A university group wants a small scientific satellite to study the ionosphere, and there should be more groups like them. We'd build each one to order, about three a year counting the test article. They supply the instruments, about 11.5 kg: ion, electron density and electron temperature probes, a cosmic ray detector, ultraviolet and X-ray detectors and a sun sensor. The density probe and one temperature probe have to work at least 0.8 m out from the side of the body; a second temperature probe stays close in, for comparison. The whole satellite can weigh 70 kg.

The launcher is fixed. We sit on its V-band clamp, a 244 mm ring with a 15 degree flange. The clear room is 800 mm across and reaches 1,100 mm above that joint. Anything that folds may hang down beside the last stage, which is 450 mm across, as far as 1,200 mm below the joint. Launch gives 20 g along the axis. We're spun up to 160 rpm before we're let go, and the experiments want 30 to 45 rpm about a steady axis for a year. An orbit takes about 100 minutes, up to 35 of them in shadow.

The load is 6 W at 12 V. The radio gives 0.25 W at 136 MHz and must go silent for good after a year. There's only one ground station, so store at least 90 minutes of readings and send them down in under 5 minutes. Our people have to be able to open it on the bench, reach the electronics and close it again without disturbing the wiring. Keep the hardware, without instruments, solar cells and batteries, to about £90,000 a satellite at this volume. We can't spread expensive tooling over three of anything.

The designer's answer:

**What the launcher and the probes ask for**

The probes must stand 0.8 m off the body, yet everything has to start inside 800 mm. So this is a compact body with limbs that open once and lock. At 70 kg and 20 g the joint sees about 14 kN. The other hard case is the moment when a limb reaches its stop.

For attitude I keep the launcher's spin. Reaction wheels would eat into 6 W and the budget, while a spinning body needs nothing, provided the spin axis has the largest inertia. The probe booms go out nearly along Y, so I put two 762 mm booms with 0.32 kg tip weights along X. The weights sit 1.07 m out and add 2 × 0.32 × 1.07² = 0.73 kg m² about the axis.

**Losing the spin**

Gas jets would need a tank and valves for one use. Two weights on long springs, wrapped in a groove under the drum, do the same job: cutters free them, they unwind, and they leave with about half the momentum. I expect 160 rpm to drop to about 77, and the opening limbs to take off the rest. The weights leave before any boom or paddle opens. Opening shock grows with the square of spin, so at 160 rpm it would be over four times that at 77 rpm.

**Body**

The load goes from the clamp ring into a turned base tube, 190.5 mm outside and 177.8 mm inside at its upper end, and then into one round shelf that carries the equipment. The shelf is 6061 plate, routed to a 2 mm floor with eight ribs, 17.8 mm deep at the tube and 7.6 mm at the rim. Six milled 7075 struts brace it. Each also carries the hinge of a probe boom or paddle, which gives the locking loads a direct way into the base. The two booms along X are lighter and hang from the shelf itself.

The drum is 584.2 mm across. A wound composite shell would be light, but it needs a mandrel for three pieces a year. I take 1.52 mm aluminium sheet, laser-cut flat with all its holes, then rolled and welded. A rolled drum is never quite round, so two machined flanges set its shape across a 0.2 mm glue gap. The domes are spun, which needs only a simple former.

**Power**

A module of 380 × 140 mm gives 4 W, or 75 W/m². Cells round the drum would show 0.584 × 0.272 m to the sun: 12 W, or under 8 W averaged over the orbit, before windows and packing losses. That is too close to 6 W. Four paddles with cells on both faces give 8 W each face-on. Averaged over all sun angles that halves, so 4 × 4 × 0.65 = 10 W.

Each paddle is 403 × 302 mm, with 0.46 mm skins on a core that tapers from 25.2 mm to 2 mm. The core is sintered nylon, which needs no tooling. Two 12 V, 7 Ah batteries hold 168 Wh, and a 35 minute shadow takes 3.5 Wh.

**One hinge, ten times**

Separate hinges for booms, paddle roots and paddle elbows would each be a little lighter. At three satellites a year I prefer one 8 mm pin, one spring, one detent and, in eight of the ten places, one fork; the tongues differ. Forks and tongues are milled 7075 and are to run on a dry lubricant, which isn't specified yet.

The spring has 1.4 mm wire, about 7.2 turns and a 10.8 mm mean diameter: 190,000 × 1.4⁴ / (64 × 10.8 × 7.2) = 147 N mm per radian. With 30 degrees of preload it gives 0.08 N m open and 0.31 N m at 90 degrees of fold. In free fall it only has to beat friction and the stiffness of the lead, and spin soon takes over.

I take 135 N m for a paddle root as it locks, an estimate still to be tested. The stop face is centred 10 mm above the pin, so the pin sees 13.5 kN: 134 MPa in double shear. The stop lands see about 130 MPa, as a screw's recess takes part of one. Paddle roots and probe booms have a detent on each side.

**Opening the probe booms together**

At 77 rpm the density boom, about 2.2 kg, is thrown out with roughly 65 × 2.2 × 0.24 × 0.26 = 9 N m. Left free it would slam, and if one boom led the other the body would wobble. Separate dampers would not keep them in step. So a cord from each boom runs to one double pulley, and a 20:1 gear train drives an escape wheel whose rocking pallet limits the speed. I expect about 2 s, to be tested. A clock key winds the cords in through the closure plate.

**Aerials**

A quarter wave at 136 MHz is 551 mm, and my four aerials are 532 mm long. Open, they reach beyond the 400 mm radius. Folded only at the root, they would stand half a metre tall through launch, about 40 mm above the ion probe's ball. A second hinge 345 mm from the dome cuts that to 317 mm and keeps them below it. Each of these knuckles is turned 30 degrees so that the whips swing past the stalk.

**Recorder**

An endless loop of 61 m avoids rewinding. The record motor turns at 4,125 rpm and two 50:6 belt stages bring that to 59.4 rpm. On a 3.17 mm capstan this is 592 mm a minute, so the loop lasts 103 minutes. For playback, a second motor drives the capstan's flywheel by one 2.72:1 belt. Its 0.71 mN m gives 0.71 × 2.72 / 1.585 = 1.2 N at the tape; recording has 7.9 N. Belt losses and the drag of the loop come off both, so playback is the one to watch.

**Wiring, assembly and service**

Boards sit in milled frames, four to a stack, and plug in. The base, struts, recorder and escapement go onto the shelf first, then the drum, lower dome, batteries and stacks. The upper dome follows as a finished unit. Twelve screws release it, and its leads have enough slack to reach their plugs once it is lifted. Every boom and paddle lead also parts at a small plug by its hinge. The cutters go in at the very end, from outside, followed by the de-spin weights and the turn-on and arming plugs.

**Check against the brief**

- Mass: met, 61.6 kg against 70.
- Instruments: met, 11.6 kg carried.
- Clear room: met. Folded, it is 706 mm across at the outer density ring, 980 mm above the joint and 1,061 mm below. Moving the oscillator can, as the next line asks, makes it 2 × 371 = 742 mm across, still inside 800.
- Clearance to the last stage: missed at one place, which must be put right before release. The oscillator can on the density boom comes in to 177 mm radius, down to about 40 mm below the joint. That would need an adapter slimmer than 354 mm there, and the launcher is fixed. So the can must go on the outer side of its boom, where it folds to between 274 + 37 − 60 = 251 mm and 274 + 37 + 60 = 371 mm radius; the boom is then thrown out harder, so its cord brake and the satellite's balance must be worked out again. On one paddle elbow the detent sits on the fork's outer cheek; on the inner one it would come in to about 220 mm radius, some 190 mm below the joint, which is 5 mm too far. That paddle's lead takes the inner cheek, at about 229 mm radius, and has some 10 mm of slack there when folded. The other elbow's lead also takes the inner cheek, at about 228 mm radius, with as much slack. The paddles need a fold trial, which must also show that the slack of both leads keeps off the stage.
- Launch, 20 g: to be tested. The eight M4 screws of the clamp ring see 12.1 kN / 8 / 8.78 mm² = 172 MPa in shear.
- Probe distance: met, 0.95 m to the nearest electrode. The second temperature probe stays close in, on the closure plate.
- Spin of 30 to 45 rpm: to be tested on a spin table. A steady axis isn't shown either: I estimate its inertia at only 1.05 times the next largest, a thin margin. The inertias, folded and open, must be worked out with the can moved, as they also set the final speed; if the margin shrinks, the tip weights must grow.
- Power: 10 W on average against 6, before losses in charging, heat and a year's ageing. These must be worked out for the worst sun angle, which is also to be tested.
- Storage and playback: 103 minutes, sent in under four. Met by the speeds, with tape drag to be tested. The reel holds 61 m only if the tape is no thicker than 0.038 mm; the 58 m that fit at 0.04 mm still give 98 minutes. Both lengths leave no air between the turns, and 90 minutes takes 53 m, so the wound length must be measured.
- Radio: 0.25 W at 136 MHz is to be tested, and so is its silence after a year, for which there are two timers, either of which can do it.
- Bench access: met, by the dome joint and its plugs.
- Cost: not costed, so the £90,000 is unproven and the parts must be quoted before release. The common hinge, sheet skins and parts cut from stock serve it.

There are other weak spots. The paddle arms are channels closed only by a glued foil, which may leave them weak in twist, and must pass a locking test. The hardened 420 pins and detents are magnetic, which can slowly disturb the spin. The nylon cores need a heat and vacuum test. The hinge springs can't lift the limbs on the ground, so opening tests need them slung. Until release the limbs must be tied to the last stage, and that tie, which must hold until the de-spin weights have left, is still to be agreed with the launcher. The model doesn't have this tie yet, and it still has the oscillator can in its old place. Nor does anything in it hold the sprung aerials folded: they need a tie of their own, which lets go once the fairing is off.

design.py (build123d, millimetres) builds the pieces and their assembly, and ends with product, the parts list, where each made piece names the folder of its shop programs. Its other words: bodies: what moves as one, the first standing still; joins: how the copies of a body hold; joints: a tree, each at 0 in the pose drawn; stops: copies that meet at the end of a range; couples: gears, screws, belts and cables; followers: pushed along until they touch; springs: their two ends; cables: drawn only; order: each copy with the way it comes from, and how far; show: about six seconds of the product at work; stands: false if it is held, hung or bolted down; mounted: what a wall, door or bench holds; spins: how it spins; pushed: stays until it is moved on; yearly: how many are made in a year; spec: the ratings, loads, sizes and flows of such a product; drives: what moves each axis; balances: it walks, flies, swims or balances. Part 1 of 5:

FILE: design.py
"""Z is the spin axis. Heights count from the underside of the shelf, azimuths from +X toward +Y."""
import math

from build123d import *


HEIGHT = 732.6  # shelf above the lowest corner of the paddles
PITCH = {2: 0.4, 3: 0.5, 4: 0.7, 5: 0.8, 6: 1.0, 8: 1.25}
CLEAR = {2: 2.4, 3: 3.4, 4: 4.5, 5: 5.5, 6: 6.6, 8: 9}
CAP_HEAD = {2: (3.8, 1.5), 3: (5.5, 2.5), 4: (7, 3), 5: (8.5, 4), 6: (10, 5), 8: (13, 6)}  # ISO 4762: head, key
BUTTON_HEAD = {3: (5.7, 1.65, 2), 4: (7.6, 2.2, 2.5), 5: (9.5, 2.75, 3)}  # ISO 7380: head, height, key
PRESS, GEAR_PRESS = 0.03, 0.04  # interference of a press fit, and of one that carries a gear
RUN = 0.05  # play of a running fit
BOND = 0.1  # room for adhesive in a round seat
LEAD_IN = 0.5  # chamfer that starts a fit
EDGE_BREAK = 0.4  # chamfer on a cut edge that a hand meets

DRUM_R, DRUM_L, SKIN = 292.1, 272, 1.52
DRUM_SCREWS, DRUM_SCREW_AZ, LOW_ROW, TOP_ROW = 36, 7, 46, 256
DRUM_SEAM_AZ = 112
GIRTH_GAP, LIP_GAP, RING_LEAD_IN, FLANGE_BRIM = 0.2, 0.2, 1.5, 2  # adhesive fills the first gap, which takes up the rolled drum's error of girth
FLANGE_R, FLANGE_WALL, FLANGE_H, FOOT_R, FOOT_T = DRUM_R - SKIN - GIRTH_GAP, 4.76, 24, 268, 4
LAND = 4  # rim of the dome ring, between drum and dome
DRUM_TOP = DRUM_L - LAND
DOME_R, DOME_H, FLAT_R, PLATE_T = 343, 143, 108, 3
TOP = DRUM_L + DOME_H
FLAT_Z = TOP - PLATE_T
DOME_Z = FLAT_Z - math.sqrt(DOME_R**2 - FLAT_R**2)  # centre of the upper dome's sphere
SEAT_H, RIM_SCREWS, RIM_POLAR = 19, 36, 54.2
SEAT_R, SHEAR_LIP_R = DOME_R - SKIN - 0.03, FLANGE_R - FLANGE_WALL - LIP_GAP
RING_BORE_R, RING_TOP_R = SHEAR_LIP_R - FLANGE_WALL, 270  # the dome ring's two bores, with a 45 degree cone between them
RING_DOWEL_RISE = 2.5  # a dowel clocks the dome on the drum
RIB_AZ, RIB_PAIR, RIB_T, RIB_DEPTH, RIB_SPAN, RIB_POLARS = 24, 55, 8, 16, (20, 52), (32.5, 43.5, 50.5)  # a pair of ribs stands about each aerial
SHORT_RIB_FROM = 40.5  # one rib stops at the X-ray counter
HAT_D, HAT_T, HAT_BORE, HAT_DEPTH, HAT_WALL, HAT_SCREW_R = 215.9, 5.1, 177.8, 94, 2, 98
SHIELD_Z, SHIELD_T, SHIELD_HOLE_R, SHIELD_FLAT_R = 190, 0.76, 115, 130  # lower dome: centre of its sphere, wall, opening, flat
WINDOW_CORNER = 8
SHIELD_SCREW_AZ = [a + half for half in (0, 180) for a in (20, 47.5, 75, 115, 137.5, 160)]

# Shelf, base and struts
FLOOR_R, FLOOR_T, STEP, RIM_T, RIM_WALL = 266.7, 2, 25.4, 3, 3.2
SHELF_RIBS, SHELF_RIB_AZ, SHELF_RIB_T, RIB_ROOT, RIB_TIP = 8, 22.5, 3, 17.8, 7.6
RING_D, RING_WALL, LIP_R = 190.5, 5, 261
PADS, PAD_T, POCKET_R = ((122, 138), (212, 240)), 5, 6.5
RIM_TOP, SKIRT_SEAT_R = STEP + RIM_T, FLOOR_R - SHIELD_T - 0.04
FOOT_SCREW_R, FOOT_SCREW_AZ = 273, 28
BASE_L, BAY_D, BAY_L, AFT_D, AFT_OD, SHOULDER = 165.1, 177.8, 114.3, 215.9, 228.6, -104
BASE_SCREW_R = (RING_D + BAY_D) / 4
CLOSURE_T, CLOSURE_SCREW_R = 5, 99
SEPARATION_R, SEPARATION_H, SEPARATION_SCREW = 122, 30, 22
STRUT_T, STRUT_WEB, BOSS_T, BOSS_H, BOSS_L, STRUT_OUT = 14, 3, 30, 26, 20, 226
STRUT_SCREW_R, STRUT_FOOT_R = (130, 218), 101
STRUT_SHIM, STRUT_SINK = 0.46, 5.5  # each shim is picked to suit the gap under its strut
STRUT_POCKET = ((118, -20), (204, -20), (204, -46), (118, -92))
STRUT_WAIST = (186, -84)
HARNESS_R, HARNESS_SIDE, BUSH_HOLE = 107, 17, 10
HARNESS = ((0, -1), (1, -1), (2, 1), (3, 1), (4, 1), (5, -1), (5, 1))  # strut and side of each way through the shelf

GROOVE_W, GROOVE_R, YOYO_AZ, YOYO_D, YOYO_L, YOYO_STUD = 13.4, 279.3, -10, 12.7, 196, 7.5
YOYO_R = GROOVE_R + YOYO_D / 2
YOYO_SPRING_D, YOYO_SPRING_L, YOYO_SPRING_FREE, HOOK_LEAN, HOOK_BACK = 12, 635, 600, 45, 3
CUTTER_D, CUTTER_HEAD, CUTTER_PLUG, RELEASE_SINK = 9.5, 12, 4, 3.5  # a release screw passes freely through its cutter, into the shelf's wall behind it

# Top experiments and fittings
PLATE_R, PLATE_BORE, PLATE_SPIGOT = 104, 106, 5
BELL_R, BELL_H, BELL_T, BELL_FLAT, BELL_BRIM, BELL_SCREW_R = 65, 88, 1.21, 39, 76, 71.5
STALK_D, STALK_FOOT_D, STALK_CONE, STALK_L, STALK_BORE, STALK_SCREW_R = 27, 56, 84, 212, 12, 33
STALK_HOLLOW, STALK_HOLLOW_L = 22, 160
SPHERE_D, GRID_T, GRID_NECK, COLLECTOR_D = 100, 0.61, 20, 89
GRID_HOLE, GRID_PITCH, GRID_LAP, GRID_BUSH_D, GRID_BUSH_BORE, GRID_BUSH_T = 1.5, 5, 3, 26, 16, 3  # fine perforations, a soldered lap and an insulating bush
LOWER_GRID_R = SPHERE_D / 2 - GRID_T - 0.03
SPHERE_Z = TOP + BELL_H + STALK_L + SPHERE_D / 2
EYE_R, EYE_AZ, EYE_SHANK, COSMIC_SCREW_R = 84, 25, 7, 82
ANTENNA_AZ, ANTENNA_POLAR, ANTENNA_LEAN, ANTENNA_L = 50, 41.5, 37.5, 532
ANTENNA_D, WHIP_D, ANTENNA_INSIDE = 9.525, 7.938, 22
ANTENNA_JOINT, INSULATOR_TOP = 345, 16
WHIP_WALL, STUD_D, INSULATOR_NECK, INSULATOR_STEP, TAG_EYE, TAG_T, SCREEN_TAG_R = 0.9, 8, 12, -2, 10.5, 0.3, 19
MOUNT_D, MOUNT_BOSS, MOUNT_T, MOUNT_RISE, MOUNT_SCREW_R, INSULATOR_D = 50, 26, 6, 5, 20, 16
MIRROR_D, MIRROR_T, MIRROR_OFFSET, POST_D, POST_SUNK, POST_RISE, POST_BEND, POST_TOP = 36, 8, 13, 5, 10, 17, 8, 7
XRAY_AZ, XRAY_POLAR, XRAY_WINDOW, BEZEL_D, BEZEL_H, BEZEL_SCREW_R = -3, 34, 46, 76, 5, 32
UV_AZ, UV_Z, UV_WINDOW, UV_RING_D, UV_RING_T, UV_SCREW = 7.5, 140, 62, 86, 3.04, (35, 52)
COUNTER_AZ, COUNTER_Z, CAP_R, CAP_T, CAP_SKIRT, COUNTER_SCREW = 196, 102, 44, 0.91, 6, (42, 42)
ASPECT_AZ, ASPECT_Z, ASPECT_W, ASPECT_H, ASPECT_CORNER, PINHOLE_D, PINHOLE_Z, ASPECT_SCREW = -40.5, 212, 28, 74, 3, 6, 28, (10.5, 27)
AFT_UV_AZ, AFT_UV_POLAR, AFT_UV_WINDOW, AFT_UV_SCREW_R = 168, 146, 20, 18
SENSOR_DEPTH = 36

# Each aerial folds inward at its root and at its knuckle, to go under the fairing; springs raise it, and the spin holds it against its stops
# The two hinges lie as the large one below does. Their spigots are bonded with conductive epoxy
AERIAL_TUCK = 15  # folded, a rod leans inward past upright, along the fairing's cone
WHIP_SKEW = 30  # each knuckle is turned about its rod, so that the whips swing past the stalk and each other
AERIAL_FOLD, WHIP_FOLD, AERIAL_W, AERIAL_H, AERIAL_GAP, AERIAL_KNUCKLE = ANTENNA_LEAN + AERIAL_TUCK, 180, 14, 9.5, 9.7, 3.2
AERIAL_WEB, FERRULE_L, AERIAL_TONGUE_L, SPIGOT_D, SPIGOT_L, AERIAL_PIVOT = 4.8, 12, 15, 6, 12, 3.1
AERIAL_COIL_R, AERIAL_WIRE, AERIAL_TURNS, AERIAL_PITCH, AERIAL_LEG, AERIAL_PRELOAD = 3.1, 0.6, 8, 0.65, 10, 35
AERIAL_GROOVE, AERIAL_GROOVE_END, AERIAL_GROOVE_CORNER = 6.2, 13, 2.5
AERIAL_PLAY, AERIAL_RAMP = 0.2, 1.5  # the root's knuckle runs clear of the web between its stops
AERIAL_COIL_Y, AERIAL_GROOVE_TOP = AERIAL_TURNS * AERIAL_PITCH / 2, AERIAL_COIL_R + AERIAL_WIRE / 2 + 0.02
ANTENNA_ROOT = INSULATOR_TOP + FERRULE_L

# One hinge serves all ten joints: its pin lies along Y, the open limb along +X, and it folds toward -Z
# The tie that holds the limbs folded belongs to the rocket stage, and is left out
FORK_W, FORK_GAP, FORK_R, FORK_BACK, KNUCKLE_R = 38, 25.2, 20, 28, 18
TONGUE_W, HEEL, SEAT, SEAT_HALF, SLOT_W, SLOT_END = 25, 16, 28, 13, 13, 10
KNUCKLE_PLAY, KNUCKLE_RAMP = 0.3, 4  # between its two stop faces the knuckle runs clear of the fork's web
FORK_SCREWS, FORK_SINK = ((5.5, 7), (-5.5, -7)), 6.2
PIN_D, PIN_HEAD, PIN_HEAD_T, PIN_GROOVE, PIN_CLIP_T, PIN_NOSE = 8, 12, 2, 6, 0.7, 3.5
COIL_R, COIL_WIRE, COIL_TURNS, COIL_PITCH, LEG_FORK, LEG_HOLE = 5.4, 1.4, 7, 1.5, 24, 1.5
COIL_PRELOAD, LEG_SWEEP = 30, 70  # the second leg lies open against the end of the tongue's slot, which winds it up as the tongue goes in
LEG_TONGUE = (SLOT_END - (COIL_R + COIL_WIRE / 2) * math.sin(math.radians(LEG_SWEEP))) / math.cos(math.radians(LEG_SWEEP))
COIL_Y = (COIL_TURNS + LEG_SWEEP / 360) * COIL_PITCH / 2
DETENT_AT, DETENT_D, DETENT_HOLE, DETENT_BITE, DETENT_TRAVEL = 12.5, 6, 6.1, 5.5, 6
BARREL_D, BARREL_SEAT, BARREL_L, BARREL_BORE, TAIL_D, TAIL_GROOVE, TAIL_CLIP_T = 11, 9, 25, 22.5, 3, 2.3, 0.6
DETENT_NOSE, DETENT_SPRING_D, DETENT_WIRE, DETENT_COILS, DETENT_FREE = 10, 5.5, 0.5, 7, 17
CLOCK_R, DOWEL_D = 8.5, 3  # each boom and spar is held by one M6 screw and clocked by a dowel
ARM_DOWEL_AT, PEG_D = 8, 5  # each arm by one M8 screw, with two dowels that take the shock of locking
PEG_TIGHT, PEG_EASY = PEG_D - PRESS, PEG_D + 0.02
DOWEL_TIGHT = DOWEL_D - 0.02  # an aerial's hinge pin is held by its press fit in both cheeks
BOOM_RISE = 18  # a boom's axis above its pin

# Inertia booms
INERTIA_PIN, INERTIA_RANGE = (258, -37), 90
HANGER_BACK, HANGER_SCREWS = 44, [(x, y) for x in (-39, -27) for y in (-13, 13)]
INERTIA_D, INERTIA_WALL, INERTIA_L, SOCKET_D, SOCKET_L, SOCKET_FLOOR = 19.05, 6.35, 762, 26, 50, 6
WEIGHT_D, WEIGHT_L, WEIGHT_BORE, WEIGHT_STEP, WEIGHT_PINS = 25.4, 101.6, 38, 68, ((0, 12), (90, 25))

# Probe booms
PROBE_AZ, PROBE_PIN, PROBE_DROOP, PROBE_RANGE = -85, (256, -42), 2.5, 87.5
PROBE_D, PROBE_WALL, PROBE_SOCKET_D, PROBE_SOCKET_L, LEAD_HOLE, LEAD_AT = 28.575, 1.6, 34, 40, 6, 26
DENSITY_L, TEMPERATURE_L, PROBE_SEAT = 862, 1092, 28.97  # seat: a 1 9/64 in drill
CAN_D, CAN_L, CAN_WALL, CAN_BACK, CAN_DROP, CAN_AT, CAN_LID_T, CAN_SPIGOT = 120, 90, 2, 6, 37, 41, 3, 8
OSCILLATOR_D, OSCILLATOR_L, OSCILLATOR_DROP, OSCILLATOR_SCREW = 70, 66, 18, 22
SLEEVE_D, SLEEVE_L, SLEEVE_TAPER, SLEEVE_GRIP, SLEEVE_BORE = 40, 128, 28, 36, 36
PLUG_T, PLUG_SPIGOT, NOSE_D, NOSE_L = 6, 24, 9, 17
ROD_D, ROD_L, ROD_SLOT, ROD_OFFSET = 6.35, 126, 4, 11
RODS = ((-1, 9, 14), (1, 36, 14))  # side of the nose, rise, depth in the plug
HOOP_R, HOOP_WIRE, HOOP_SLOT = 40, 3, 3.2
HEAD_D, HEAD_H, HEAD_AXIS, HEAD_BORE, HEAD_FLOOR, HEAD_GRIP = 58, 70, 18, 44, 3, 12
CORD_EYE, HORN_R, CORD_D = (36, -30), 6, 2.2

# Paddles. Their root hinges are skewed, so that each paddle lies flat against the last stage when folded
PADDLE_L, PADDLE_W, CORE_T, CORE_EDGE, RIDGE_W, PADDLE_SKIN, SKIN_BEND = 403, 302, 25.2, 2, 14, 0.46, 1
COMB_CELL, COMB_WALL, COMB_ROWS, SPINE_W, VENT_D, INSERT_D, INSERT_END = 40, 2.4, 11, 28, 2.5, 9, 7
CELL_ROW, CELLS_W, CELLS_T, CELLS_END, BLUE_ROWS, AMBER_ROWS, ROW_GAP = 20, 140, 0.8, 401.5, 19, 20, 1.4
STRIP_L, STRIP_W, STRIP_AT, TURRET_D, TURRET_H, TURRET_PITCH, TURRET_AT = 64, 16, 56, 2.5, 4, 26, 13  # terminal strips at the root of each blue module
PADDLE_SCREWS = [PADDLE_L * k / 4 for k in (1, 2, 3)]
SPAR_D, SPAR_WALL, SPAR_TIP, LONG_NECK, SHORT_NECK = 22.225, 2.1, 78, 34, 12
SPAR_FLANGE_D, SPAR_FLANGE_T, SPAR_SPIGOT, SPAR_PIN = 46, 6, 30, 27
ARM_ROOT, ARM_END, ARM_WALL, ARM_FLOOR, FOIL_T = (38, 33), 26, 2.5, 21, 0.3
MINI_D, MINI_L, MINI_THREAD, ARM_SOCKET_AT, ARM_SOCKET_H, BOOM_SOCKET_H = 6.5, 12, 4, 34, 10, 6  # M5 connectors, whose plugs pass the shelf's bushes
ROOT_PIN = (256, -72)
STRAIGHT = dict(az=43, rise=19, roll=-55, slope=19, sweep=56, length=308, lift=12, yaw=-4, clock=-47, range=69)
JOINTED = dict(slope=-16, length=250, range=52)
NEAR = dict(JOINTED, az=-53, rise=16, roll=79, sweep=-71, twist=3, clock=60)
FAR = dict(JOINTED, az=144, rise=19, roll=-79, sweep=67, twist=-23, clock=-39)
ELBOW_SLOPE, ELBOW_SHIFT, ELBOW_RANGE = 53, -12, 50

# Equipment on the shelf
MODULE_R, MODULE_L, MODULE_W, MODULE_CORNER, MODULE_SCREW = 175, 120, 90, 10, (50, 35)
FRAME_H, FRAME_WALL, FRAME_WEB, FRAME_TOP, FRAME_BOSS, PORT_W, PORT_H = 21, 4, 2, 3, 6.5, 41, 14
BOARD_T, LID_T, TIERS = 1.6, 2.28, 4
D_PLUG_L, D_W, D_H, D_EAR, D_SCREWS, D_FOOT_AT, D_FOOT_T, D_BOSS = 24, 39.2, 12.5, 7, 33.3, 9.12, 3, 4  # D-subminiature, shell size A
TAB_W, TAB_H, TAB_BEND, TAB_AXIS = 34, 38, 3, 22  # each lid's tab carries the socket at which one loom parts
ROUND_D, ROUND_HOLE, ROUND_L, ROUND_TAIL, ROUND_NUT, ROUND_PLUG_L, ROUND_GRIP = 20, 20.3, 14, 12, 3, 26, 7  # circular connector with a jam nut, M20 x 1
GROUND_PLUG_AZ, GROUND_PLUG_Z = (98, 126), 170  # turn-on plug and arming plug, on the far side of the drum
SWITCH_AZ, SWITCH_R, SWITCH_L, SWITCH_W, SWITCH_H, SWITCH_SCREW = 247.5, 226, 26, 16, 18, 14
STACK_H = (TIERS + 1) * FRAME_H + TIERS * BOARD_T
STACK_AZ, UNIT_AZ, BATTERY_AZ = (90, 135, 270, 315), (45, 225), (0, 180)
STACKS = (("Power", "Power", "Programmer", "Programmer"), ("Commutator", "Commutator", "Commutator", "Encoder"), ("Power", "Power", "Commutator", "Head"),
          ("Recorder", "Receiver", "Radio", "Phasing"))
UNIT_H, UNIT_FOOT = 190, 6
BATTERY_R, BATTERY_L, BATTERY_W, BATTERY_H, BATTERY_FLOOR, BATTERY_SCREW = 178, 140, 98, 101, 3, (54, 36)
CELL_D, CELL_H, CELL_PITCH, SPACER_T, BATTERY_PAD_T = 33, 92, 33.2, 3, 4.5  # the pad is squeezed to 3
CELLS = [((k - (n - 1) / 2) * CELL_PITCH, row * CELL_PITCH * math.sin(math.radians(60))) for row, n in ((-1, 3), (0, 4), (1, 3)) for k in range(n)]

# Balance weights, trimmed on the spin table: two on the shelf centre the mass, one in the dome ring sets the axis upright
BALANCE_R, BALANCE_AZ, BALANCE_D, BALANCE_H, BALANCE_FLOOR = 226, (65, 110), 63.5, (56.5, 40.5), 23.5
TRIM_AZ, TRIM_ARC, TRIM_W, TRIM_T, TRIM_Z, TRIM_SCREW_AZ = 237, 42, 35.9, 12.7, 265.4, 14

# Escapement
GREAT_WHEEL, CENTRE_PINION = (1, 68, 7, 12), (1, 17, 8, 8)  # module, teeth, width, bore
CENTRE_WHEEL, ESCAPE_PINION = (0.6, 85, 4, 8), (0.6, 17, 5, 4)
BACKLASH, WHEEL_LEVELS, ESCAPE_LEVEL, TRAIN_BEND = 0.05, (1, 10), 16, 110
CENTRE_X, ESCAPE_X = (wheel[0] * (wheel[1] + pinion[1]) / 2 for wheel, pinion in ((GREAT_WHEEL, CENTRE_PINION), (CENTRE_WHEEL, ESCAPE_PINION)))
ESCAPE_TEETH, ESCAPE_TIP, ESCAPE_ROOT, ESCAPE_T = 15, 15, 11.5, 3
PALLET_SPAN, PALLET_R, PALLET_NOSE = 54, 15, 1
PALLET_X = ESCAPE_X + PALLET_R / math.cos(math.radians(PALLET_SPAN))
CLOCK_PLATE_T, PILLAR_H, PILLARS, END_SHAKE = 2.28, 30, ((-42, 0), (30, -40), (60, 40)), 0.1
CLOCK_PLATE = ((-52, 0), (32, -50), (70, 42), (20, 64))
DRUM_CORD_R, CORD_LEVELS, GUIDE_X, GUIDE_D, GUIDE_L, CORD_HOLE = 10, (20.5, 25.5), 12, 7, 8, 3
PULLEY_PIVOT, ARBOR_PIVOT, ARBOR_SEAT = 4, 3, ESCAPE_PINION[3]
WINDING_SQUARE, WINDING_L, WINDING_END, KEY_HOLE = 3, 6, 10, 8  # a 3 mm clock key on the centre arbor winds the cords in, by 4.1 turns, once the booms are folded
AFT_PROBE_D, AFT_PROBE_H, AFT_PROBE_FLANGE, AFT_PROBE_SCREW_R, AFT_LEAD_X = 60, 40, 4, 36, -60

# Its pinch roller is set at the arm's screw and sprung by its own rubber
DECK_D, DECK_T, DECK_DROP, BELT_ROOM, SOLE_T, DECK_POST_R, DECK_POST_AZ = 159, 12.7, 30, 20, 6.35, 72, 10
CAPSTAN, IDLER, REEL, PLAY_MOTOR, RECORD_MOTOR = (38, -25), (-18, -38), (-25, 18), (45, 38), (-55, -31)
CAPSTAN_D, SHAFT_D, BEARING_D, BEARING_W, BEARING_RING = 3.17, 4, 9, 4, 5.6  # bearing 684
BEARING_SHIM, BEARING_SHOULDER = 1, 7
SLOW_LEVEL = END_SHAKE + BEARING_SHIM - BELT_ROOM
FLYWHEEL_D, PLAY_PULLEY_D, SLOW_D, SMALL_D, HUB_D = 54.4, 20, 50, 6, 9
CLUTCH_WIRE, CLUTCH_GRIP, CLUTCH_DRAG = 0.3, 0.09, 0.07
BELT_T, BELT_W, BELT_LEVELS, CROWN, BELT_STRETCH = 0.025, 3.6, (-5.2, -16.4), 0.12, 0.5  # per cent: 1.8 N in each strand
PLAY_MOTOR_SIZE, RECORD_MOTOR_SIZE, MOTOR_WEB, MOTOR_SCREW_R, MOTOR_SHAFT = (22, 34), (25, 26), 3.7, 7.5, 2
PULLEY_BORE, BEARING_SEAT = MOTOR_SHAFT + 0.03, BEARING_D - 0.01  # bonded; N7
REEL_D, REEL_HUB, REEL_H, REEL_CONE, PACK_D, TAPE_W, TAPE_LEVEL, TAPE_T = 84, 56, 15, 5, 78, 6.35, 9, 0.04
KEEPER_H, KEEPER_T, KEEPER_BORE, KEEPER_GAP, KEEPER_POST_R, KEEPER_POST_AZ = 13, 1.52, 59, (190, 260), 47, (65, -45)
ROLLER_D, ROLLER_ARM, ROLLER_ARM_T, NIP, AXLE_D, AXLE_L = 18, 20, 4.76, 0.15, 5, 10
TAPE_RUN, TAPE_GUIDE_D, TAPE_GUIDE_AT, TAPE_HEADS_AT = 22, 6, -70, (-30, -15)  # heading of the tape at the capstan; guide, erase head and signal head before it
TAPE_HEAD_D, TAPE_HEAD_H = 12, 14
FELT_D, FELT_POST_SUNK, FELT_SQUEEZE = 8, 8, 0.3


# ---- Places. A fastener's place has its +Z pointing out of the work


def spread(count, first=0):
    return [first + 360 * k / count for k in range(count)]


def polar(r, az, z=0):
    return Rot(0, 0, az) * Pos(r, 0, z)


def radial(az, r, z):
    return polar(r, az, z) * Rot(0, 90, 0)


def on_sphere(centre_z, az, down, r=DOME_R):
    return Pos(0, 0, centre_z) * Rot(0, 0, az) * Rot(0, down, 0) * Pos(0, 0, r)


def round_about(count, r, first=45, lift=0):
    """Places on a dome, on a circle about a fitting whose own origin lies on the skin."""
    return [on_sphere(-DOME_R, a, math.degrees(r / DOME_R), DOME_R + lift) for a in spread(count, first)]


def on_drum(side, up, lift=0):
    """A place on the drum beside a fitting; the fitting's +Z points outward and its -X forward."""
    return Pos(-up, 0, -DRUM_R) * Rot(-math.degrees(side / DRUM_R), 0, 0) * Pos(0, 0, DRUM_R + lift)


def corners(x, y, z=0):
    return [Pos(i * x, j * y, z) for i in (-1, 1) for j in (-1, 1)]


def within(outer, inner):
    return [a * b for a in outer for b in inner]


def lowered(places, z):
    return [Pos(0, 0, -z) * p for p in places]


def moved(places, along):
    return [p * Pos(0, 0, along) for p in places]


FLIP, ALONG_X = Rot(180, 0, 0), Rot(0, 90, 0)
AFT_X = Rot(0, -90, 0)

DRUM_AZ = spread(DRUM_SCREWS, DRUM_SCREW_AZ)
LOW_SCREWS = [radial(a, DRUM_R, LOW_ROW) for a in DRUM_AZ]
TOP_SCREWS = [radial(a, DRUM_R, TOP_ROW) for k, a in enumerate(DRUM_AZ) if k % 3]
JOINT_SCREWS = [radial(a, DRUM_R, TOP_ROW) for a in DRUM_AZ[::3]]
FOOT_SCREWS = [polar(FOOT_SCREW_R, a, RIM_TOP + FOOT_T) for a in spread(8, FOOT_SCREW_AZ)]
RING_DOWEL = polar(FLANGE_R - FLANGE_WALL / 2 + 0.5, DRUM_SEAM_AZ, DRUM_TOP)
GROUND_PLUGS = [radial(a, DRUM_R, GROUND_PLUG_Z) for a in GROUND_PLUG_AZ]
DOME_SCREWS = [on_sphere(DOME_Z, a, RIM_POLAR) for a in spread(RIM_SCREWS)]
RIB_AZIMUTHS = [a + b for a in spread(4, RIB_AZ) for b in (0, RIB_PAIR)]
DOME_RIBS = [Pos(0, 0, DOME_Z) * Rot(0, 0, a) for a in RIB_AZIMUTHS]
RIB_SCREWS = [on_sphere(DOME_Z, a, p) for k, a in enumerate(RIB_AZIMUTHS) for p in RIB_POLARS[k in (0, 4, 7):]]
POSTS = [on_sphere(DOME_Z, a, RIB_POLARS[0]) for a in spread(2, RIB_AZ)]
POST_END = Pos(-POST_BEND, 0, POST_RISE) * Rot(0, -RIB_POLARS[0], 0) * Pos(POST_BEND, 0, POST_TOP)
MIRRORS = [p * POST_END * Pos(MIRROR_OFFSET, 0, -POST_D) for p in POSTS]
HAT_SCREWS = [polar(HAT_SCREW_R, a, TOP) for a in spread(8, RIB_AZ + 22.5)]
BELL_SCREWS = [polar(BELL_SCREW_R, a, TOP + BELL_T) for a in spread(6, EYE_AZ + 30)]
STALK_SCREWS = [polar(STALK_SCREW_R, a, TOP + BELL_H + 3) for a in spread(6, EYE_AZ)]
COSMIC_SCREWS = [polar(COSMIC_SCREW_R, a, TOP) for a in spread(4, EYE_AZ + 45)]
EYES = [polar(EYE_R, a, TOP) for a in spread(2, EYE_AZ)]
MOUNTS = [on_sphere(DOME_Z, a, ANTENNA_POLAR) for a in spread(4, ANTENNA_AZ)]
MOUNT_SCREWS = round_about(4, MOUNT_SCREW_R)
LEAN = Rot(0, ANTENNA_LEAN - ANTENNA_POLAR, 0)
ANTENNAS = [m * LEAN for m in MOUNTS]
AERIAL_HINGES = [a * Rot(0, 0, skew) * Pos(-AERIAL_H / 2, 0, along) * AFT_X * FLIP for along, skew in ((ANTENNA_ROOT, 0), (ANTENNA_JOINT, WHIP_SKEW)) for a in ANTENNAS]
SCREEN_TAG = Pos(0, SCREEN_TAG_R, -SKIN - MOUNT_T - 1) * Rot(0, 180, 0)
XRAY = on_sphere(DOME_Z, XRAY_AZ, XRAY_POLAR)
BEZEL_SCREWS = [polar(BEZEL_SCREW_R, a, BEZEL_H - 2) for a in spread(4, 45)]
UV, COUNTER, ASPECT = radial(UV_AZ, DRUM_R, UV_Z), radial(COUNTER_AZ, DRUM_R, COUNTER_Z), radial(ASPECT_AZ, DRUM_R, ASPECT_Z)
UV_SCREWS, COUNTER_SCREWS = ([on_drum(i * side, j * up) for i in (-1, 1) for j in (-1, 1)] for side, up in (UV_SCREW, COUNTER_SCREW))
SENSOR_SCREWS = within([UV], UV_SCREWS) + within([COUNTER], COUNTER_SCREWS)
ASPECT_SPOTS = [(i * ASPECT_SCREW[0], j * ASPECT_SCREW[1]) for i in (-1, 1) for j in (-1, 0, 1)]
ASPECT_SCREWS = [on_drum(*spot, SKIN) for spot in ASPECT_SPOTS]
PINHOLES = [on_drum(0, j * PINHOLE_Z, SKIN) for j in (-1, 1)]
AFT_UV = on_sphere(SHIELD_Z, AFT_UV_AZ, AFT_UV_POLAR)
AFT_UV_SCREWS = round_about(4, AFT_UV_SCREW_R)
SHIELD_SCREWS = [radial(a, FLOOR_R, -RIB_TIP / 2) for a in SHIELD_SCREW_AZ]
BASE_SCREWS = [polar(BASE_SCREW_R, a, FLOOR_T) for a in spread(8, SHELF_RIB_AZ)]
CLOSURE_SCREWS = [polar(CLOSURE_SCREW_R, a, -BAY_L - CLOSURE_T) * FLIP for a in spread(6)]
SEPARATION_SCREWS = [radial(a, AFT_OD / 2 + 4, SEPARATION_SCREW - BASE_L) for a in spread(8, SHELF_RIB_AZ)]
YOYOS = [Rot(0, 0, a) * Pos(0, 0, STEP / 2) for a in spread(2, YOYO_AZ)]
CUTTERS = within(YOYOS, [Pos(FOOT_SCREW_R, 0)])
YOYO_START, YOYO_WRAP = math.degrees(YOYO_L / 2 / YOYO_R), math.degrees(YOYO_SPRING_L / YOYO_R)
YOYO_END = polar(YOYO_R, YOYO_START) * Rot(-90, 0, 0)
RELEASE_SCREWS = within(YOYOS, [radial(0, GROOVE_R + YOYO_D - RELEASE_SINK, 0)])
# The peg leans away from its spring, whose pull of 23 N draws the eye down it; the eye slips off only when the arm has swung out past that lean
YOYO_HOOK = polar(YOYO_R, YOYO_START + YOYO_WRAP - HOOK_BACK) * Rot(0, 0, HOOK_LEAN) * ALONG_X
HOOK_SUNK, HOOK_L, HOOK_SPOT_D, HOOK_SPOT_SUNK = 22, 28, 7, 13  # the peg's hole starts on a spot face in the groove's floor


def hinge_at(az, r, z, rise=0, roll=0):
    return polar(r, az, z) * Rot(0, -rise, 0) * Rot(roll, 0, 0)


def seat(slope, shift=0):
    """The end face of a tongue, with +X out of it."""
    return Rot(0, -slope, 0) * Pos(SEAT, 0, shift)


def root_hinge(limb, turn=0):
    return hinge_at(limb["az"] + turn, *ROOT_PIN, limb["rise"], limb["roll"])


def arm_seat(limb):
    return seat(limb["slope"]) * ALONG_X * Rot(0, 0, limb["sweep"])


def arm_dowels(limb):
    return [seat(limb["slope"]) * Pos(0, side * ARM_DOWEL_AT, side * ARM_DOWEL_AT) * ALONG_X for side in (-1, 1)]


def arm_end(limb):
    return Pos(limb["length"], 0, ARM_END / 2) * Rot(0, 0, limb.get("yaw", 0)) * Rot(0, -limb.get("lift", 0), 0) * Rot(limb.get("twist", 0), 0, 0)


def spar_seat(limb):
    return Rot(limb["clock"], 0, 0) * ALONG_X


INERTIA_HINGES = [hinge_at(a, *INERTIA_PIN) for a in spread(2)]
PROBE_HINGES = [hinge_at(a, *PROBE_PIN, -PROBE_DROOP) for a in spread(2, PROBE_AZ)]
LIMBS = [STRAIGHT, STRAIGHT, NEAR, FAR]
ROOT_HINGES = [root_hinge(STRAIGHT), root_hinge(STRAIGHT, 180), root_hinge(NEAR), root_hinge(FAR)]
ARMS = [h * arm_seat(limb) for h, limb in zip(ROOT_HINGES, LIMBS)]
ELBOWS = [arm * arm_end(limb) * Pos(FORK_BACK, 0, 0) for arm, limb in zip(ARMS[2:], LIMBS[2:])]
HINGES = INERTIA_HINGES + PROBE_HINGES + ROOT_HINGES + ELBOWS
HINGE_SIDES = [1, 1, 1, 1, 1, 1, -1, 1, -1, 1]  # the cheek that has the pin's head and the first detent
LOCKS = list(enumerate(HINGE_SIDES)) + [(k, -HINGE_SIDES[k]) for k in range(2, 8)]  # probe booms and paddle roots lock on both sides
PINS = [h * Rot(-90 * side, 0, 0) for h, side in zip(HINGES, HINGE_SIDES)]
DETENTS = [HINGES[k] * Pos(0, side * FORK_GAP / 2, -DETENT_AT) * Rot(-90 * side, 0, 0) for k, side in LOCKS]
DETENT_CLIPS = [p * Pos(0, 0, BARREL_L) * Rot(0, 0, 90 * side * (j >= len(HINGES))) for j, (p, (_, side)) in enumerate(zip(DETENTS, LOCKS))]
TONGUE_LEG = Rot(0, LEG_SWEEP, 0) * Pos(0, COIL_Y, COIL_R)
FORK_BOLTS = [Pos(-KNUCKLE_R - FORK_SINK, y, z) * ALONG_X for y, z in FORK_SCREWS]
HANGER_TOP = -INERTIA_PIN[1] - PAD_T
HANGER_BOLTS = [Pos(x, y, FLOOR_T - INERTIA_PIN[1]) for x, y in HANGER_SCREWS]
BOOM_SEAT = seat(0, BOOM_RISE) * ALONG_X
INERTIA_BOOMS = [h * BOOM_SEAT for h in INERTIA_HINGES]
DENSITY, TEMPERATURE = PROBE_BOOMS = [h * BOOM_SEAT for h in PROBE_HINGES]
ELBOW_SEAT = seat(ELBOW_SLOPE, ELBOW_SHIFT)
SPARS = [arm * arm_end(STRAIGHT) * spar_seat(STRAIGHT) for arm in ARMS[:2]] + [h * ELBOW_SEAT * spar_seat(limb) for h, limb in zip(ELBOWS, LIMBS[2:])]
NECKS = [LONG_NECK, LONG_NECK, SHORT_NECK, SHORT_NECK]
PADDLES = [s * Pos(0, 0, neck) * AFT_X for s, neck in zip(SPARS, NECKS)]
FACES = [Location(), FLIP]
ROOF = math.degrees(math.atan((CORE_T - CORE_EDGE) / (PADDLE_W - RIDGE_W)))
SLOPES = [Pos(0, side * RIDGE_W / 2, CORE_T / 2) * Rot(-side * ROOF, 0, 0) * Pos(0, 0, PADDLE_SKIN) for side in (-1, 1)]
WINGS = [slope * Pos(CELLS_END, side * (CELLS_W / 2 + 1)) for slope, side in zip(SLOPES, (-1, 1))]
STRIPS = [slope * Pos(CELLS_END - BLUE_ROWS * CELL_ROW, side * STRIP_AT) for slope, side in zip(SLOPES, (-1, 1))]
PADDLE_BOLTS = [Pos(x, 0, CORE_T / 2 + PADDLE_SKIN) for x in PADDLE_SCREWS]
SPAR_DOWEL = Pos(0, CLOCK_R, 0)
WEIGHT_AT = SOCKET_FLOOR + INERTIA_L - WEIGHT_BORE
TUBE_PINS = [(90, LEAD_AT), *[(az, WEIGHT_AT + z) for az, z in WEIGHT_PINS]]
CAN = DENSITY * Pos(CAN_DROP, 0, CAN_AT)
CAN_LEAD_AT = CAN_AT + CAN_BACK + 7
CAN_SCREWS = [radial(a, CAN_D / 2, CAN_L - CAN_SPIGOT / 2) for a in spread(4, 45)]
OSCILLATOR_SCREWS = [Pos(OSCILLATOR_DROP, y, CAN_LID_T) for y in (-OSCILLATOR_SCREW, OSCILLATOR_SCREW)]
SLEEVE = DENSITY * Pos(0, 0, SOCKET_FLOOR + DENSITY_L - SLEEVE_GRIP)
PLUG = SLEEVE * Pos(0, 0, SLEEVE_L)
PLUG_SCREWS = [radial(a, SLEEVE_D / 2, -8) for a in (60, 120, 240, 300)]
ROD_SEATS = [Pos(-side * ROD_OFFSET, 0, PLUG_T) * Rot(0, -rise, 0) for side, rise, _ in RODS]
ROD_PLACES = [PLUG * s * Pos(0, 0, -depth) for s, (_, _, depth) in zip(ROD_SEATS, RODS)]
HOOPS = [p * Pos(0, 0, ROD_L - ROD_SLOT + HOOP_WIRE / 2 + 0.1) * Rot(0, rise - 90, 0) * Pos(HOOP_R, 0, 0) for p, (_, rise, _) in zip(ROD_PLACES, RODS)]
HEAD = TEMPERATURE * Pos(0, 0, SOCKET_FLOOR + TEMPERATURE_L - HEAD_GRIP + HEAD_D / 2) * AFT_X * Pos(0, 0, -HEAD_AXIS)

STRUT_AZ = [*spread(2, PROBE_AZ), *spread(2, STRAIGHT["az"]), NEAR["az"], FAR["az"]]
STRUTS = [Rot(0, 0, a) for a in STRUT_AZ]
STRUT_SCREWS = within(STRUTS, [Pos(r, 0, FLOOR_T) for r in STRUT_SCREW_R])
STRUT_FEET = [s * Pos(STRUT_FOOT_R, 0, STRUT_SINK - BAY_L) * FLIP for s in STRUTS]
HARNESS_WAYS = [STRUTS[k] * Pos(HARNESS_R, side * HARNESS_SIDE, FLOOR_T) for k, side in HARNESS]
# Openings in the lower dome: azimuth, inner and outer radius, half the width. The cords swing through those of the probe booms
SHIELD_WINDOWS = [(a, 224, 280, 26) for a in spread(2)] + [(a, 186, 280, 40) for a in STRUT_AZ[:2]] + [(a, 186, 256, 42) for a in STRUT_AZ[2:]]

STACK_PLACES = [polar(MODULE_R, a, FLOOR_T) for a in STACK_AZ]
UNITS = [polar(MODULE_R, a, FLOOR_T) for a in UNIT_AZ]
BATTERIES = [polar(BATTERY_R, a, FLOOR_T) for a in BATTERY_AZ]
FRAMES = [Pos(0, 0, k * (FRAME_H + BOARD_T)) for k in range(TIERS + 1)]
BOARDS = [(kind, s * f * Pos(0, 0, FRAME_H)) for s, kinds in zip(STACK_PLACES, STACKS) for kind, f in zip(kinds, FRAMES)]
SOCKET = Pos(-MODULE_L / 2, 0, BOARD_T)
UNIT_SOCKET = Pos(-MODULE_L / 2, 0, UNIT_H - 30)
JACK_SCREWS = [Pos(0, side * D_SCREWS / 2, D_H / 2) * AFT_X for side in (-1, 1)]
SOCKET_FEET = [Pos(D_FOOT_AT, side * D_SCREWS / 2, D_FOOT_T) for side in (-1, 1)]
LOOM_SEAT = Pos(-MODULE_L / 2 - TAB_BEND, 0, TAB_AXIS) * ALONG_X
LOOMS = [s * Pos(0, 0, STACK_H) * LOOM_SEAT for s in STACK_PLACES]
SPIN_SWITCH, SWITCH_SCREWS = polar(SWITCH_R, SWITCH_AZ, FLOOR_T), [Pos(0, side * SWITCH_SCREW) for side in (-1, 1)]
BALANCES = [polar(BALANCE_R, a, FLOOR_T) for a in BALANCE_AZ]
TRIM, TRIM_R = Rot(0, 0, TRIM_AZ) * Pos(0, 0, TRIM_Z), RING_BORE_R
TRIM_SCREWS = [radial(side * TRIM_SCREW_AZ, TRIM_R - TRIM_W, 0) * FLIP for side in (-1, 1)]
BATTERY_PORT = Pos(-BATTERY_L / 2 + 20, 0, BATTERY_H + LID_T)

CLOSURE = Rot(0, 0, PROBE_AZ + 90) * Pos(0, 0, -BAY_L)  # the cords leave along its Y
CLOCK = CLOSURE * Pos(0, 0, CLOCK_PLATE_T)
TRAIN = Pos(CENTRE_X, 0) * Rot(0, 0, TRAIN_BEND)
GUIDE_Y = math.sqrt((BAY_D / 2) ** 2 - GUIDE_X**2) - 0.5
GUIDES = [CLOCK * Rot(0, 0, turn) * Pos(GUIDE_X, -GUIDE_Y, z) * Rot(90, 0, 0) for turn, z in zip((0, 180), CORD_LEVELS)]
AFT_PROBE_SCREWS = [polar(AFT_PROBE_SCREW_R, a, -CLOSURE_T - AFT_PROBE_FLANGE) * FLIP for a in spread(3, 90)]

DECK = Pos(0, 0, -DECK_DROP - DECK_T)  # origin on its underside
DECK_POSTS = [polar(DECK_POST_R, a, DECK_T) for a in spread(4, DECK_POST_AZ)]
SOLE_POSTS = [polar(DECK_POST_R, a) * FLIP for a in spread(4)]
MOTORS = [Pos(*xy, MOTOR_WEB) for xy in (PLAY_MOTOR, RECORD_MOTOR)]
MOTOR_SCREWS = [Pos(0, y, -MOTOR_WEB) * FLIP for y in (-MOTOR_SCREW_R, MOTOR_SCREW_R)]
BEARINGS = [Pos(*xy, z) for xy in (CAPSTAN, IDLER) for z in (0, -BELT_ROOM - BEARING_W)]
BEARINGS += [Pos(*CAPSTAN, SLOW_LEVEL), *[Pos(*REEL, DECK_T + BEARING_SHIM + z) for z in (0, BEARING_W)]]
BEARING_SHIMS = [Pos(*CAPSTAN, SLOW_LEVEL - BEARING_SHIM), Pos(*REEL, DECK_T), Pos(*REEL, DECK_T + BEARING_SHIM + 2 * BEARING_W)]
TAPE_LINE = Pos(*CAPSTAN, DECK_T) * Rot(0, 0, TAPE_RUN) * Pos(0, CAPSTAN_D / 2)  # on the deck at the nip, with +X along the tape
ROLLER = TAPE_LINE * Pos(0, ROLLER_D / 2 - NIP)
ARM_PIVOT = ROLLER * Pos(ROLLER_ARM, 0, ROLLER_ARM_T)
TAPE_GUIDE = TAPE_LINE * Pos(TAPE_GUIDE_AT, TAPE_GUIDE_D / 2 + TAPE_T)
TAPE_HEADS = [TAPE_LINE * Pos(x, -TAPE_HEAD_D / 2) for x in TAPE_HEADS_AT]
FELT_POSTS = [TAPE_LINE * Pos(x, FELT_D / 2 - FELT_SQUEEZE) for x in TAPE_HEADS_AT]
KEEPER_EARS = [polar(KEEPER_POST_R, a) for a in KEEPER_POST_AZ]
KEEPER_POSTS = within([Pos(*REEL, DECK_T)], KEEPER_EARS)


# ---- Features that many pieces share


def outline(*points, on=Plane.XY, rounds=None, breaks=()):
    """A face through points. A third number is the radius of the arc that arrives there, positive clockwise; rounds gives corners their radius, and breaks lists those that are chamfered."""
    with BuildSketch() as sketch:
        with BuildLine():
            for a, b in zip(points, points[1:] + points[:1]):
                RadiusArc(a[:2], b[:2], b[2]) if len(b) == 3 else Line(a[:2], b[:2])
        make_face()
        for k, radius in (rounds or {}).items():
            fillet(sketch.vertices().sort_by_distance(points[k][:2])[0], radius)
        for k in breaks:
            chamfer(sketch.vertices().sort_by_distance(points[k][:2])[0], EDGE_BREAK)
    face = sketch.face()
    return on * (face if face.normal_at().Z > 0 else -face)


def section(*points, rounds=None, breaks=()):
    """Half the section of a round piece, as (radius, height)."""
    return outline(*points, on=Plane.XZ, rounds=rounds, breaks=breaks)


def leg(long, short):
    return math.sqrt(long**2 - short**2)


def cut(places, *points):
    with Locations(*places):
        add(Solid.revolve(section(*points), 360, Axis.Z), mode=Mode.SUBTRACT)


def drill(places, d, depth, point=False, above=1):
    cut(places, (0, above), (d / 2, above), (d / 2, -depth), (0, -depth - 0.3 * d * point))


def tap(places, d, depth, above=1):
    """A blind tapped hole; its pilot goes three pitches further."""
    core, end = (d - PITCH[d]) / 2, depth + 3 * PITCH[d]
    cut(places, (0, above), (d / 2, above), (d / 2, -depth), (core, -depth), (core, -end), (0, -end - 0.6 * core))


def countersink(places, d, depth):
    """For ISO 10642."""
    head, hole = 1.12 * d + 0.02, CLEAR[d] / 2
    cut(places, (0, 0.5), (head + 0.5, 0.5), (hole, hole - head), (hole, -depth), (0, -depth))


def lead_in(places, d):
    cut(places, (0, 1), (d / 2 + LEAD_IN + 1, 1), (d / 2 - 1, -LEAD_IN - 1), (0, -LEAD_IN - 1))


def rod(d, length, z=0, mode=Mode.ADD):
    with Locations((0, 0, z)):
        Cylinder(d / 2, length, align=(Align.CENTER, Align.CENTER, Align.MIN), mode=mode)


def hexagon(flats, z):
    return outline(*[tuple(polar(flats / math.sqrt(3), a).position)[:2] for a in spread(6)], on=Plane.XY.offset(z))


def drum_wall(inner, outer):
    """A ring of the drum, in the coordinates of a fitting on it."""
    return Pos(0, 0, -DRUM_R) * ALONG_X * Solid.revolve(section((inner, -100), (outer, -100), (outer, 100), (inner, 100)), 360, Axis.Z)


def gear_outline(module, teeth):
    """Involute teeth, 20 degrees, with one tooth on +X."""
    pitch_r = module * teeth / 2
    base, root, tip = pitch_r * math.cos(math.radians(20)), pitch_r - 1.25 * module, pitch_r + module

    def involute(r):
        angle = math.acos(min(base / r, 1))
        return math.tan(angle) - angle

    def half(r):
        return (math.pi * module / 2 - BACKLASH) / (2 * pitch_r) + involute(pitch_r) - involute(r)

    def at(k, r, side):
        angle = 2 * math.pi * k / teeth + side * half(r)
        return Vector(r * math.cos(angle), r * math.sin(angle))

    start, edges = max(base, root), []
    for k in range(teeth):
        for side in (-1, 1):
            edges.append(Edge.make_three_point_arc(*(at(k, r, side) for r in (start, (start + tip) / 2, tip))))
            if start > root:
                edges.append(Edge.make_line(at(k, root, side), at(k, start, side)))
        edges += [Edge.make_line(at(k, tip, -1), at(k, tip, 1)), Edge.make_line(at(k, root, 1), at(k + 1, root, -1))]
    return Face(Wire.combine(edges)[0])

# ---- Structure


def make_shelf():
    ring_r = RING_D / 2 + RING_WALL
    lip_out, wall_in = SKIRT_SEAT_R, FLOOR_R - RIM_WALL
    with BuildPart() as shelf:
        revolve(section((0, 0), (RING_D / 2 + RUN, 0), (RING_D / 2 + RUN, -RIB_ROOT), (ring_r, -RIB_ROOT), (LIP_R - POCKET_R, -RIB_TIP), (lip_out, -RIB_TIP), (lip_out, 0),
                        (FLOOR_R, 0), (FLOOR_R, STEP), (DRUM_R, STEP), (DRUM_R, RIM_TOP), (FOOT_R - 0.1, RIM_TOP), (FOOT_R - 0.1, RIM_TOP + 3), (wall_in, RIM_TOP + 3),
                        (wall_in, FLOOR_T), (0, FLOOR_T), breaks=(5, 9, 10)), Axis.Z)
        # bays between the ribs: first down to the pads, then to the floor
        for inner, outer, top in ((ring_r, LIP_R, -PAD_T), (ring_r, PADS[0][0], 0), (PADS[0][1], PADS[1][0], 0), (PADS[1][1], LIP_R, 0)):
            with BuildSketch(Plane.XY.offset(top)):
                Circle(outer)
                Circle(inner, mode=Mode.SUBTRACT)
                with PolarLocations(FLOOR_R / 2, SHELF_RIBS, SHELF_RIB_AZ):
                    Rectangle(FLOOR_R, SHELF_RIB_T, mode=Mode.SUBTRACT)
                fillet(vertices(), POCKET_R)
            extrude(amount=-RIB_ROOT - 1, mode=Mode.SUBTRACT)
        drill(BASE_SCREWS, CLEAR[3], FLOOR_T + 1)
        drill([DECK * p * Pos(0, 0, DECK_DROP + FLOOR_T) for p in DECK_POSTS], CLEAR[4], FLOOR_T + 1)
        drill([Pos(0, 0, FLOOR_T), *HARNESS_WAYS], BUSH_HOLE, FLOOR_T + 1)
        countersink(STRUT_SCREWS + within(INERTIA_HINGES, HANGER_BOLTS), 5, FLOOR_T + PAD_T + 1)
        drill(within(STACK_PLACES + UNITS, corners(*MODULE_SCREW)) + within(BATTERIES, corners(*BATTERY_SCREW)) + BALANCES + within([SPIN_SWITCH], SWITCH_SCREWS), 5, FLOOR_T + PAD_T + 1)  # M5
        drill(moved(FOOT_SCREWS, -FOOT_T), CLEAR[4], RIM_T + 1)
        drill(moved(CUTTERS, STEP / 2 + RIM_T), LEAD_HOLE, RIM_T + 1)
        drill(within(YOYOS, [radial(0, FLOOR_R, 0)]), 3, RIM_WALL + 1)  # M3
        drill(SHIELD_SCREWS, 3, FLOOR_R - LIP_R + 1)  # M3
    return shelf.part


def make_despin_housing():
    bore, low, high = FLOOR_R + 0.15, (STEP - GROOVE_W) / 2, (STEP + GROOVE_W) / 2
    with BuildPart() as housing:
        revolve(section((bore, 0), (DRUM_R, 0), (DRUM_R, low), (GROOVE_R, low), (GROOVE_R, high), (DRUM_R, high), (DRUM_R, STEP), (bore, STEP), breaks=(0, 1, 2, 5, 6, 7)), Axis.Z)
        tap(moved(FOOT_SCREWS, -FOOT_T - RIM_T), 4, 11)
        drill(moved(CUTTERS, STEP / 2), CUTTER_D + 0.1, STEP + 1)
        drill(within(YOYOS, [radial(0, GROOVE_R, 0)]), CLEAR[3], GROOVE_R - FLOOR_R + 1)
        drill(within(YOYOS, [YOYO_HOOK]), HOOK_SPOT_D, HOOK_SPOT_SUNK)
        drill(within(YOYOS, [YOYO_HOOK]), PEG_D, HOOK_SUNK + 0.5)
    return housing.part


def make_yoyo_weight():
    with BuildPart() as weight:
        with BuildSketch(Plane.XZ.rotated((0, 0, -YOYO_START))):
            with Locations((YOYO_R, 0)):
                Rectangle(YOYO_D, YOYO_D)
        revolve(axis=Axis.Z, revolution_arc=2 * YOYO_START)
        drill([radial(0, GROOVE_R + YOYO_D, 0)], CLEAR[3], YOYO_D + 1)
        drill([radial(0, GROOVE_R + YOYO_D, 0)], 6.5, RELEASE_SINK)
        tap([YOYO_END], 5, YOYO_STUD + 1.5)
    return weight.part


def make_base():
    tube, bay, aft, outer = RING_D / 2, BAY_D / 2, AFT_D / 2, AFT_OD / 2
    with BuildPart() as base:
        revolve(section((bay, 0), (tube - 0.5, 0), (tube, -0.5), (tube, SHOULDER), (outer - 1, SHOULDER), (outer, SHOULDER - 1), (outer, 0.5 - BASE_L), (outer - 0.5, -BASE_L),
                        (aft, -BASE_L), (aft, -BAY_L), (bay, -BAY_L), breaks=(8,)), Axis.Z)
        tap(moved(BASE_SCREWS, -FLOOR_T), 3, 9)
        drill(STRUT_FEET, CLEAR[5], BAY_L + SHOULDER - STRUT_SINK + 0.5)
        drill(moved(STRUT_FEET, STRUT_SINK), 10, STRUT_SINK)
        drill(moved(CLOSURE_SCREWS, -CLOSURE_T), 4, BAY_L + SHOULDER + 0.5)  # M4
        drill(moved(SEPARATION_SCREWS, -4), 4, outer - aft + 1)  # M4
        drill(moved(GUIDES, GUIDE_L), GUIDE_D, GUIDE_L + 1)
    return base.part


def make_separation_ring():
    bore, band = AFT_OD / 2 + RUN, AFT_OD / 2 + 4
    with BuildPart() as ring:
        # the foot is the 15 degree flange of the launcher's V-band clamp
        revolve(section((bore, 0), (SEPARATION_R, 0), (SEPARATION_R, 5), (band, 6), (band, SEPARATION_H - 1), (band - 1, SEPARATION_H), (bore + 0.5, SEPARATION_H), (bore, SEPARATION_H - 0.5),
                        breaks=(0, 1, 2)), Axis.Z)
        countersink(lowered(SEPARATION_SCREWS, -BASE_L), 4, 5)
    return ring.part


def make_closure_plate():
    with BuildPart() as plate:
        r = AFT_D / 2 - 0.1
        revolve(section((0, -CLOSURE_T), (r, -CLOSURE_T), (r, -0.5), (r - 0.5, 0), (0, 0)), Axis.Z)
        drill([CLOSURE.inverse() * p for p in CLOSURE_SCREWS], CLEAR[4], CLOSURE_T + 1)
        drill([Pos(*xy) for xy in PILLARS] + moved(AFT_PROBE_SCREWS, -AFT_PROBE_FLANGE - CLOSURE_T - 0.5), 3, CLOSURE_T + 1, above=CLOSURE_T + 1)  # M3
        drill([Pos(AFT_LEAD_X, 0)], BUSH_HOLE, CLOSURE_T + 1)  # lead of the aft probe
        drill([Pos(CENTRE_X, 0)], KEY_HOLE, CLOSURE_T + 1)
    return plate.part


def make_strut(pin, rise, roll, waist):
    """An I-section web between base and shelf, with a boss for a hinge fork."""
    hinge = hinge_at(0, *pin, rise)
    boss = [(p.X, p.Z) for p in ((hinge * Pos(-FORK_BACK - back, 0, up * BOSS_H / 2)).position for back, up in ((0, 1), (0, -1), (BOSS_L, -1), (BOSS_L, 1)))]
    inner, foot = RING_D / 2 + 0.3, SHOULDER + STRUT_SHIM
    clear = (hinge * Pos(-FORK_BACK, 0, 36)).position  # the face runs on under a fork that is turned
    edge = [(clear.X, clear.Z), *boss[1:3], STRUT_WAIST] if waist else [boss[0], boss[1], boss[2]]
    points = [(inner, foot), (inner, -24), (AFT_OD / 2, -PAD_T), (STRUT_OUT, -PAD_T), *edge, (AFT_OD / 2, foot)]
    with BuildPart() as strut:
        extrude(outline(*points, on=Plane.XZ, rounds={4: 20, 7: 20} if waist else {6: 8}), STRUT_T / 2, both=True)
        extrude(outline(*boss, on=Plane.XZ), BOSS_T / 2, both=True)
        for side in (-1, 1):
            pocket = outline(*STRUT_POCKET, on=Plane.XZ.offset(side * STRUT_WEB / 2), rounds=dict.fromkeys(range(4), 7))
            extrude(pocket, side * STRUT_T, mode=Mode.SUBTRACT)
        tap([Pos(r, 0, -PAD_T) for r in STRUT_SCREW_R], 5, 10.4)
        tap([Pos(STRUT_FOOT_R, 0, foot) * FLIP], 5, 12)
        tap([hinge * Rot(roll, 0, 0) * Pos(-FORK_BACK, y, z) * ALONG_X for y, z in FORK_SCREWS], 6, 14)
    return strut.part


def make_probe_strut():
    return make_strut(PROBE_PIN, -PROBE_DROOP, 0, False)


def make_paddle_strut():
    return make_strut(ROOT_PIN, STRAIGHT["rise"], STRAIGHT["roll"], True)


def make_near_strut():
    return make_strut(ROOT_PIN, NEAR["rise"], NEAR["roll"], True)


def make_far_strut():
    return make_strut(ROOT_PIN, FAR["rise"], FAR["roll"], True)


def make_strut_shim():
    inner, outer = RING_D / 2 + 1 - STRUT_FOOT_R, AFT_OD / 2 - 1.5 - STRUT_FOOT_R
    with BuildPart() as shim:
        with BuildSketch():
            with Locations(((inner + outer) / 2, 0)):
                RectangleRounded(outer - inner, STRUT_T, 1)
            SlotCenterPoint((inner, 0), (0, 0), CLEAR[5], mode=Mode.SUBTRACT)
        extrude(amount=STRUT_SHIM)
    return shim.part


def make_lower_dome():
    inner, skirt, flat = DOME_R - SHIELD_T, FLOOR_R - SHIELD_T, leg(DOME_R, SHIELD_FLAT_R)
    with BuildPart() as dome:
        revolve(section((SHIELD_HOLE_R, SHIELD_Z - flat), (SHIELD_FLAT_R, SHIELD_Z - flat), (FLOOR_R, SHIELD_Z - leg(DOME_R, FLOOR_R), -DOME_R), (FLOOR_R, -0.3), (skirt, -0.3),
                        (skirt, SHIELD_Z - leg(inner, skirt)), (leg(inner, flat - SHIELD_T), SHIELD_Z - flat + SHIELD_T, inner), (SHIELD_HOLE_R, SHIELD_Z - flat + SHIELD_T),
                        rounds={1: 5 + SHIELD_T, 2: 10 + SHIELD_T, 5: 10, 6: 5}), Axis.Z)
        with BuildSketch():
            for az, r0, r1, half in SHIELD_WINDOWS:
                with Locations(polar((r0 + r1) / 2, az)):
                    RectangleRounded(r1 - r0, 2 * half, WINDOW_CORNER)
        extrude(amount=-BASE_L, mode=Mode.SUBTRACT)
        drill(SHIELD_SCREWS + [AFT_UV * p for p in AFT_UV_SCREWS], CLEAR[3], 2)
        drill([AFT_UV], AFT_UV_WINDOW, 2)
    return dome.part


def make_drum():
    with BuildPart() as drum:
        with BuildSketch():
            Circle(DRUM_R)
            Circle(DRUM_R - SKIN, mode=Mode.SUBTRACT)
        extrude(amount=DRUM_TOP - FLANGE_BRIM - RIM_TOP)
        for d, places in DRUM_HOLES:
            drill(lowered(places, RIM_TOP), d, 8)
    return drum.part


DRUM_HOLES = [
    (CLEAR[4], LOW_SCREWS + TOP_SCREWS + JOINT_SCREWS + SENSOR_SCREWS),
    (CLEAR[3], within([ASPECT], moved(ASPECT_SCREWS, -SKIN))),
    (PINHOLE_D, within([ASPECT], moved(PINHOLES, -SKIN))),
    (UV_WINDOW, [UV]),
    (2 * CAP_R + 1, [COUNTER]),
    (ROUND_HOLE, GROUND_PLUGS),
]


def make_lower_flange():
    wall = FLANGE_R - FLANGE_WALL
    with BuildPart() as flange:
        revolve(section((FOOT_R, 0), (FLANGE_R, 0), (FLANGE_R, FLANGE_H - RING_LEAD_IN), (FLANGE_R - RING_LEAD_IN, FLANGE_H), (wall, FLANGE_H), (wall, FOOT_T), (FOOT_R, FOOT_T)), Axis.Z)
        drill(lowered(FOOT_SCREWS, RIM_TOP), CLEAR[4], FOOT_T + 1)
        drill(moved(CUTTERS, FOOT_T - STEP / 2), LEAD_HOLE, FOOT_T + 1)
        drill(lowered(LOW_SCREWS, RIM_TOP), 4, 8)  # M4
    return flange.part


def make_upper_flange():
    bore = FLANGE_R - FLANGE_WALL
    with BuildPart() as flange:
        revolve(section((bore, -FLANGE_H), (FLANGE_R - RING_LEAD_IN, -FLANGE_H), (FLANGE_R, RING_LEAD_IN - FLANGE_H), (FLANGE_R, -FLANGE_BRIM), (DRUM_R, -FLANGE_BRIM), (DRUM_R, 0),
                        (bore + LEAD_IN, 0), (bore, -LEAD_IN)), Axis.Z)
        drill(lowered(TOP_SCREWS, DRUM_TOP), 4, 8)  # M4
        drill(lowered(JOINT_SCREWS, DRUM_TOP), CLEAR[4], 8)
        drill(lowered([RING_DOWEL], DRUM_TOP), DOWEL_D, 10.5 - RING_DOWEL_RISE, point=True)
    return flange.part
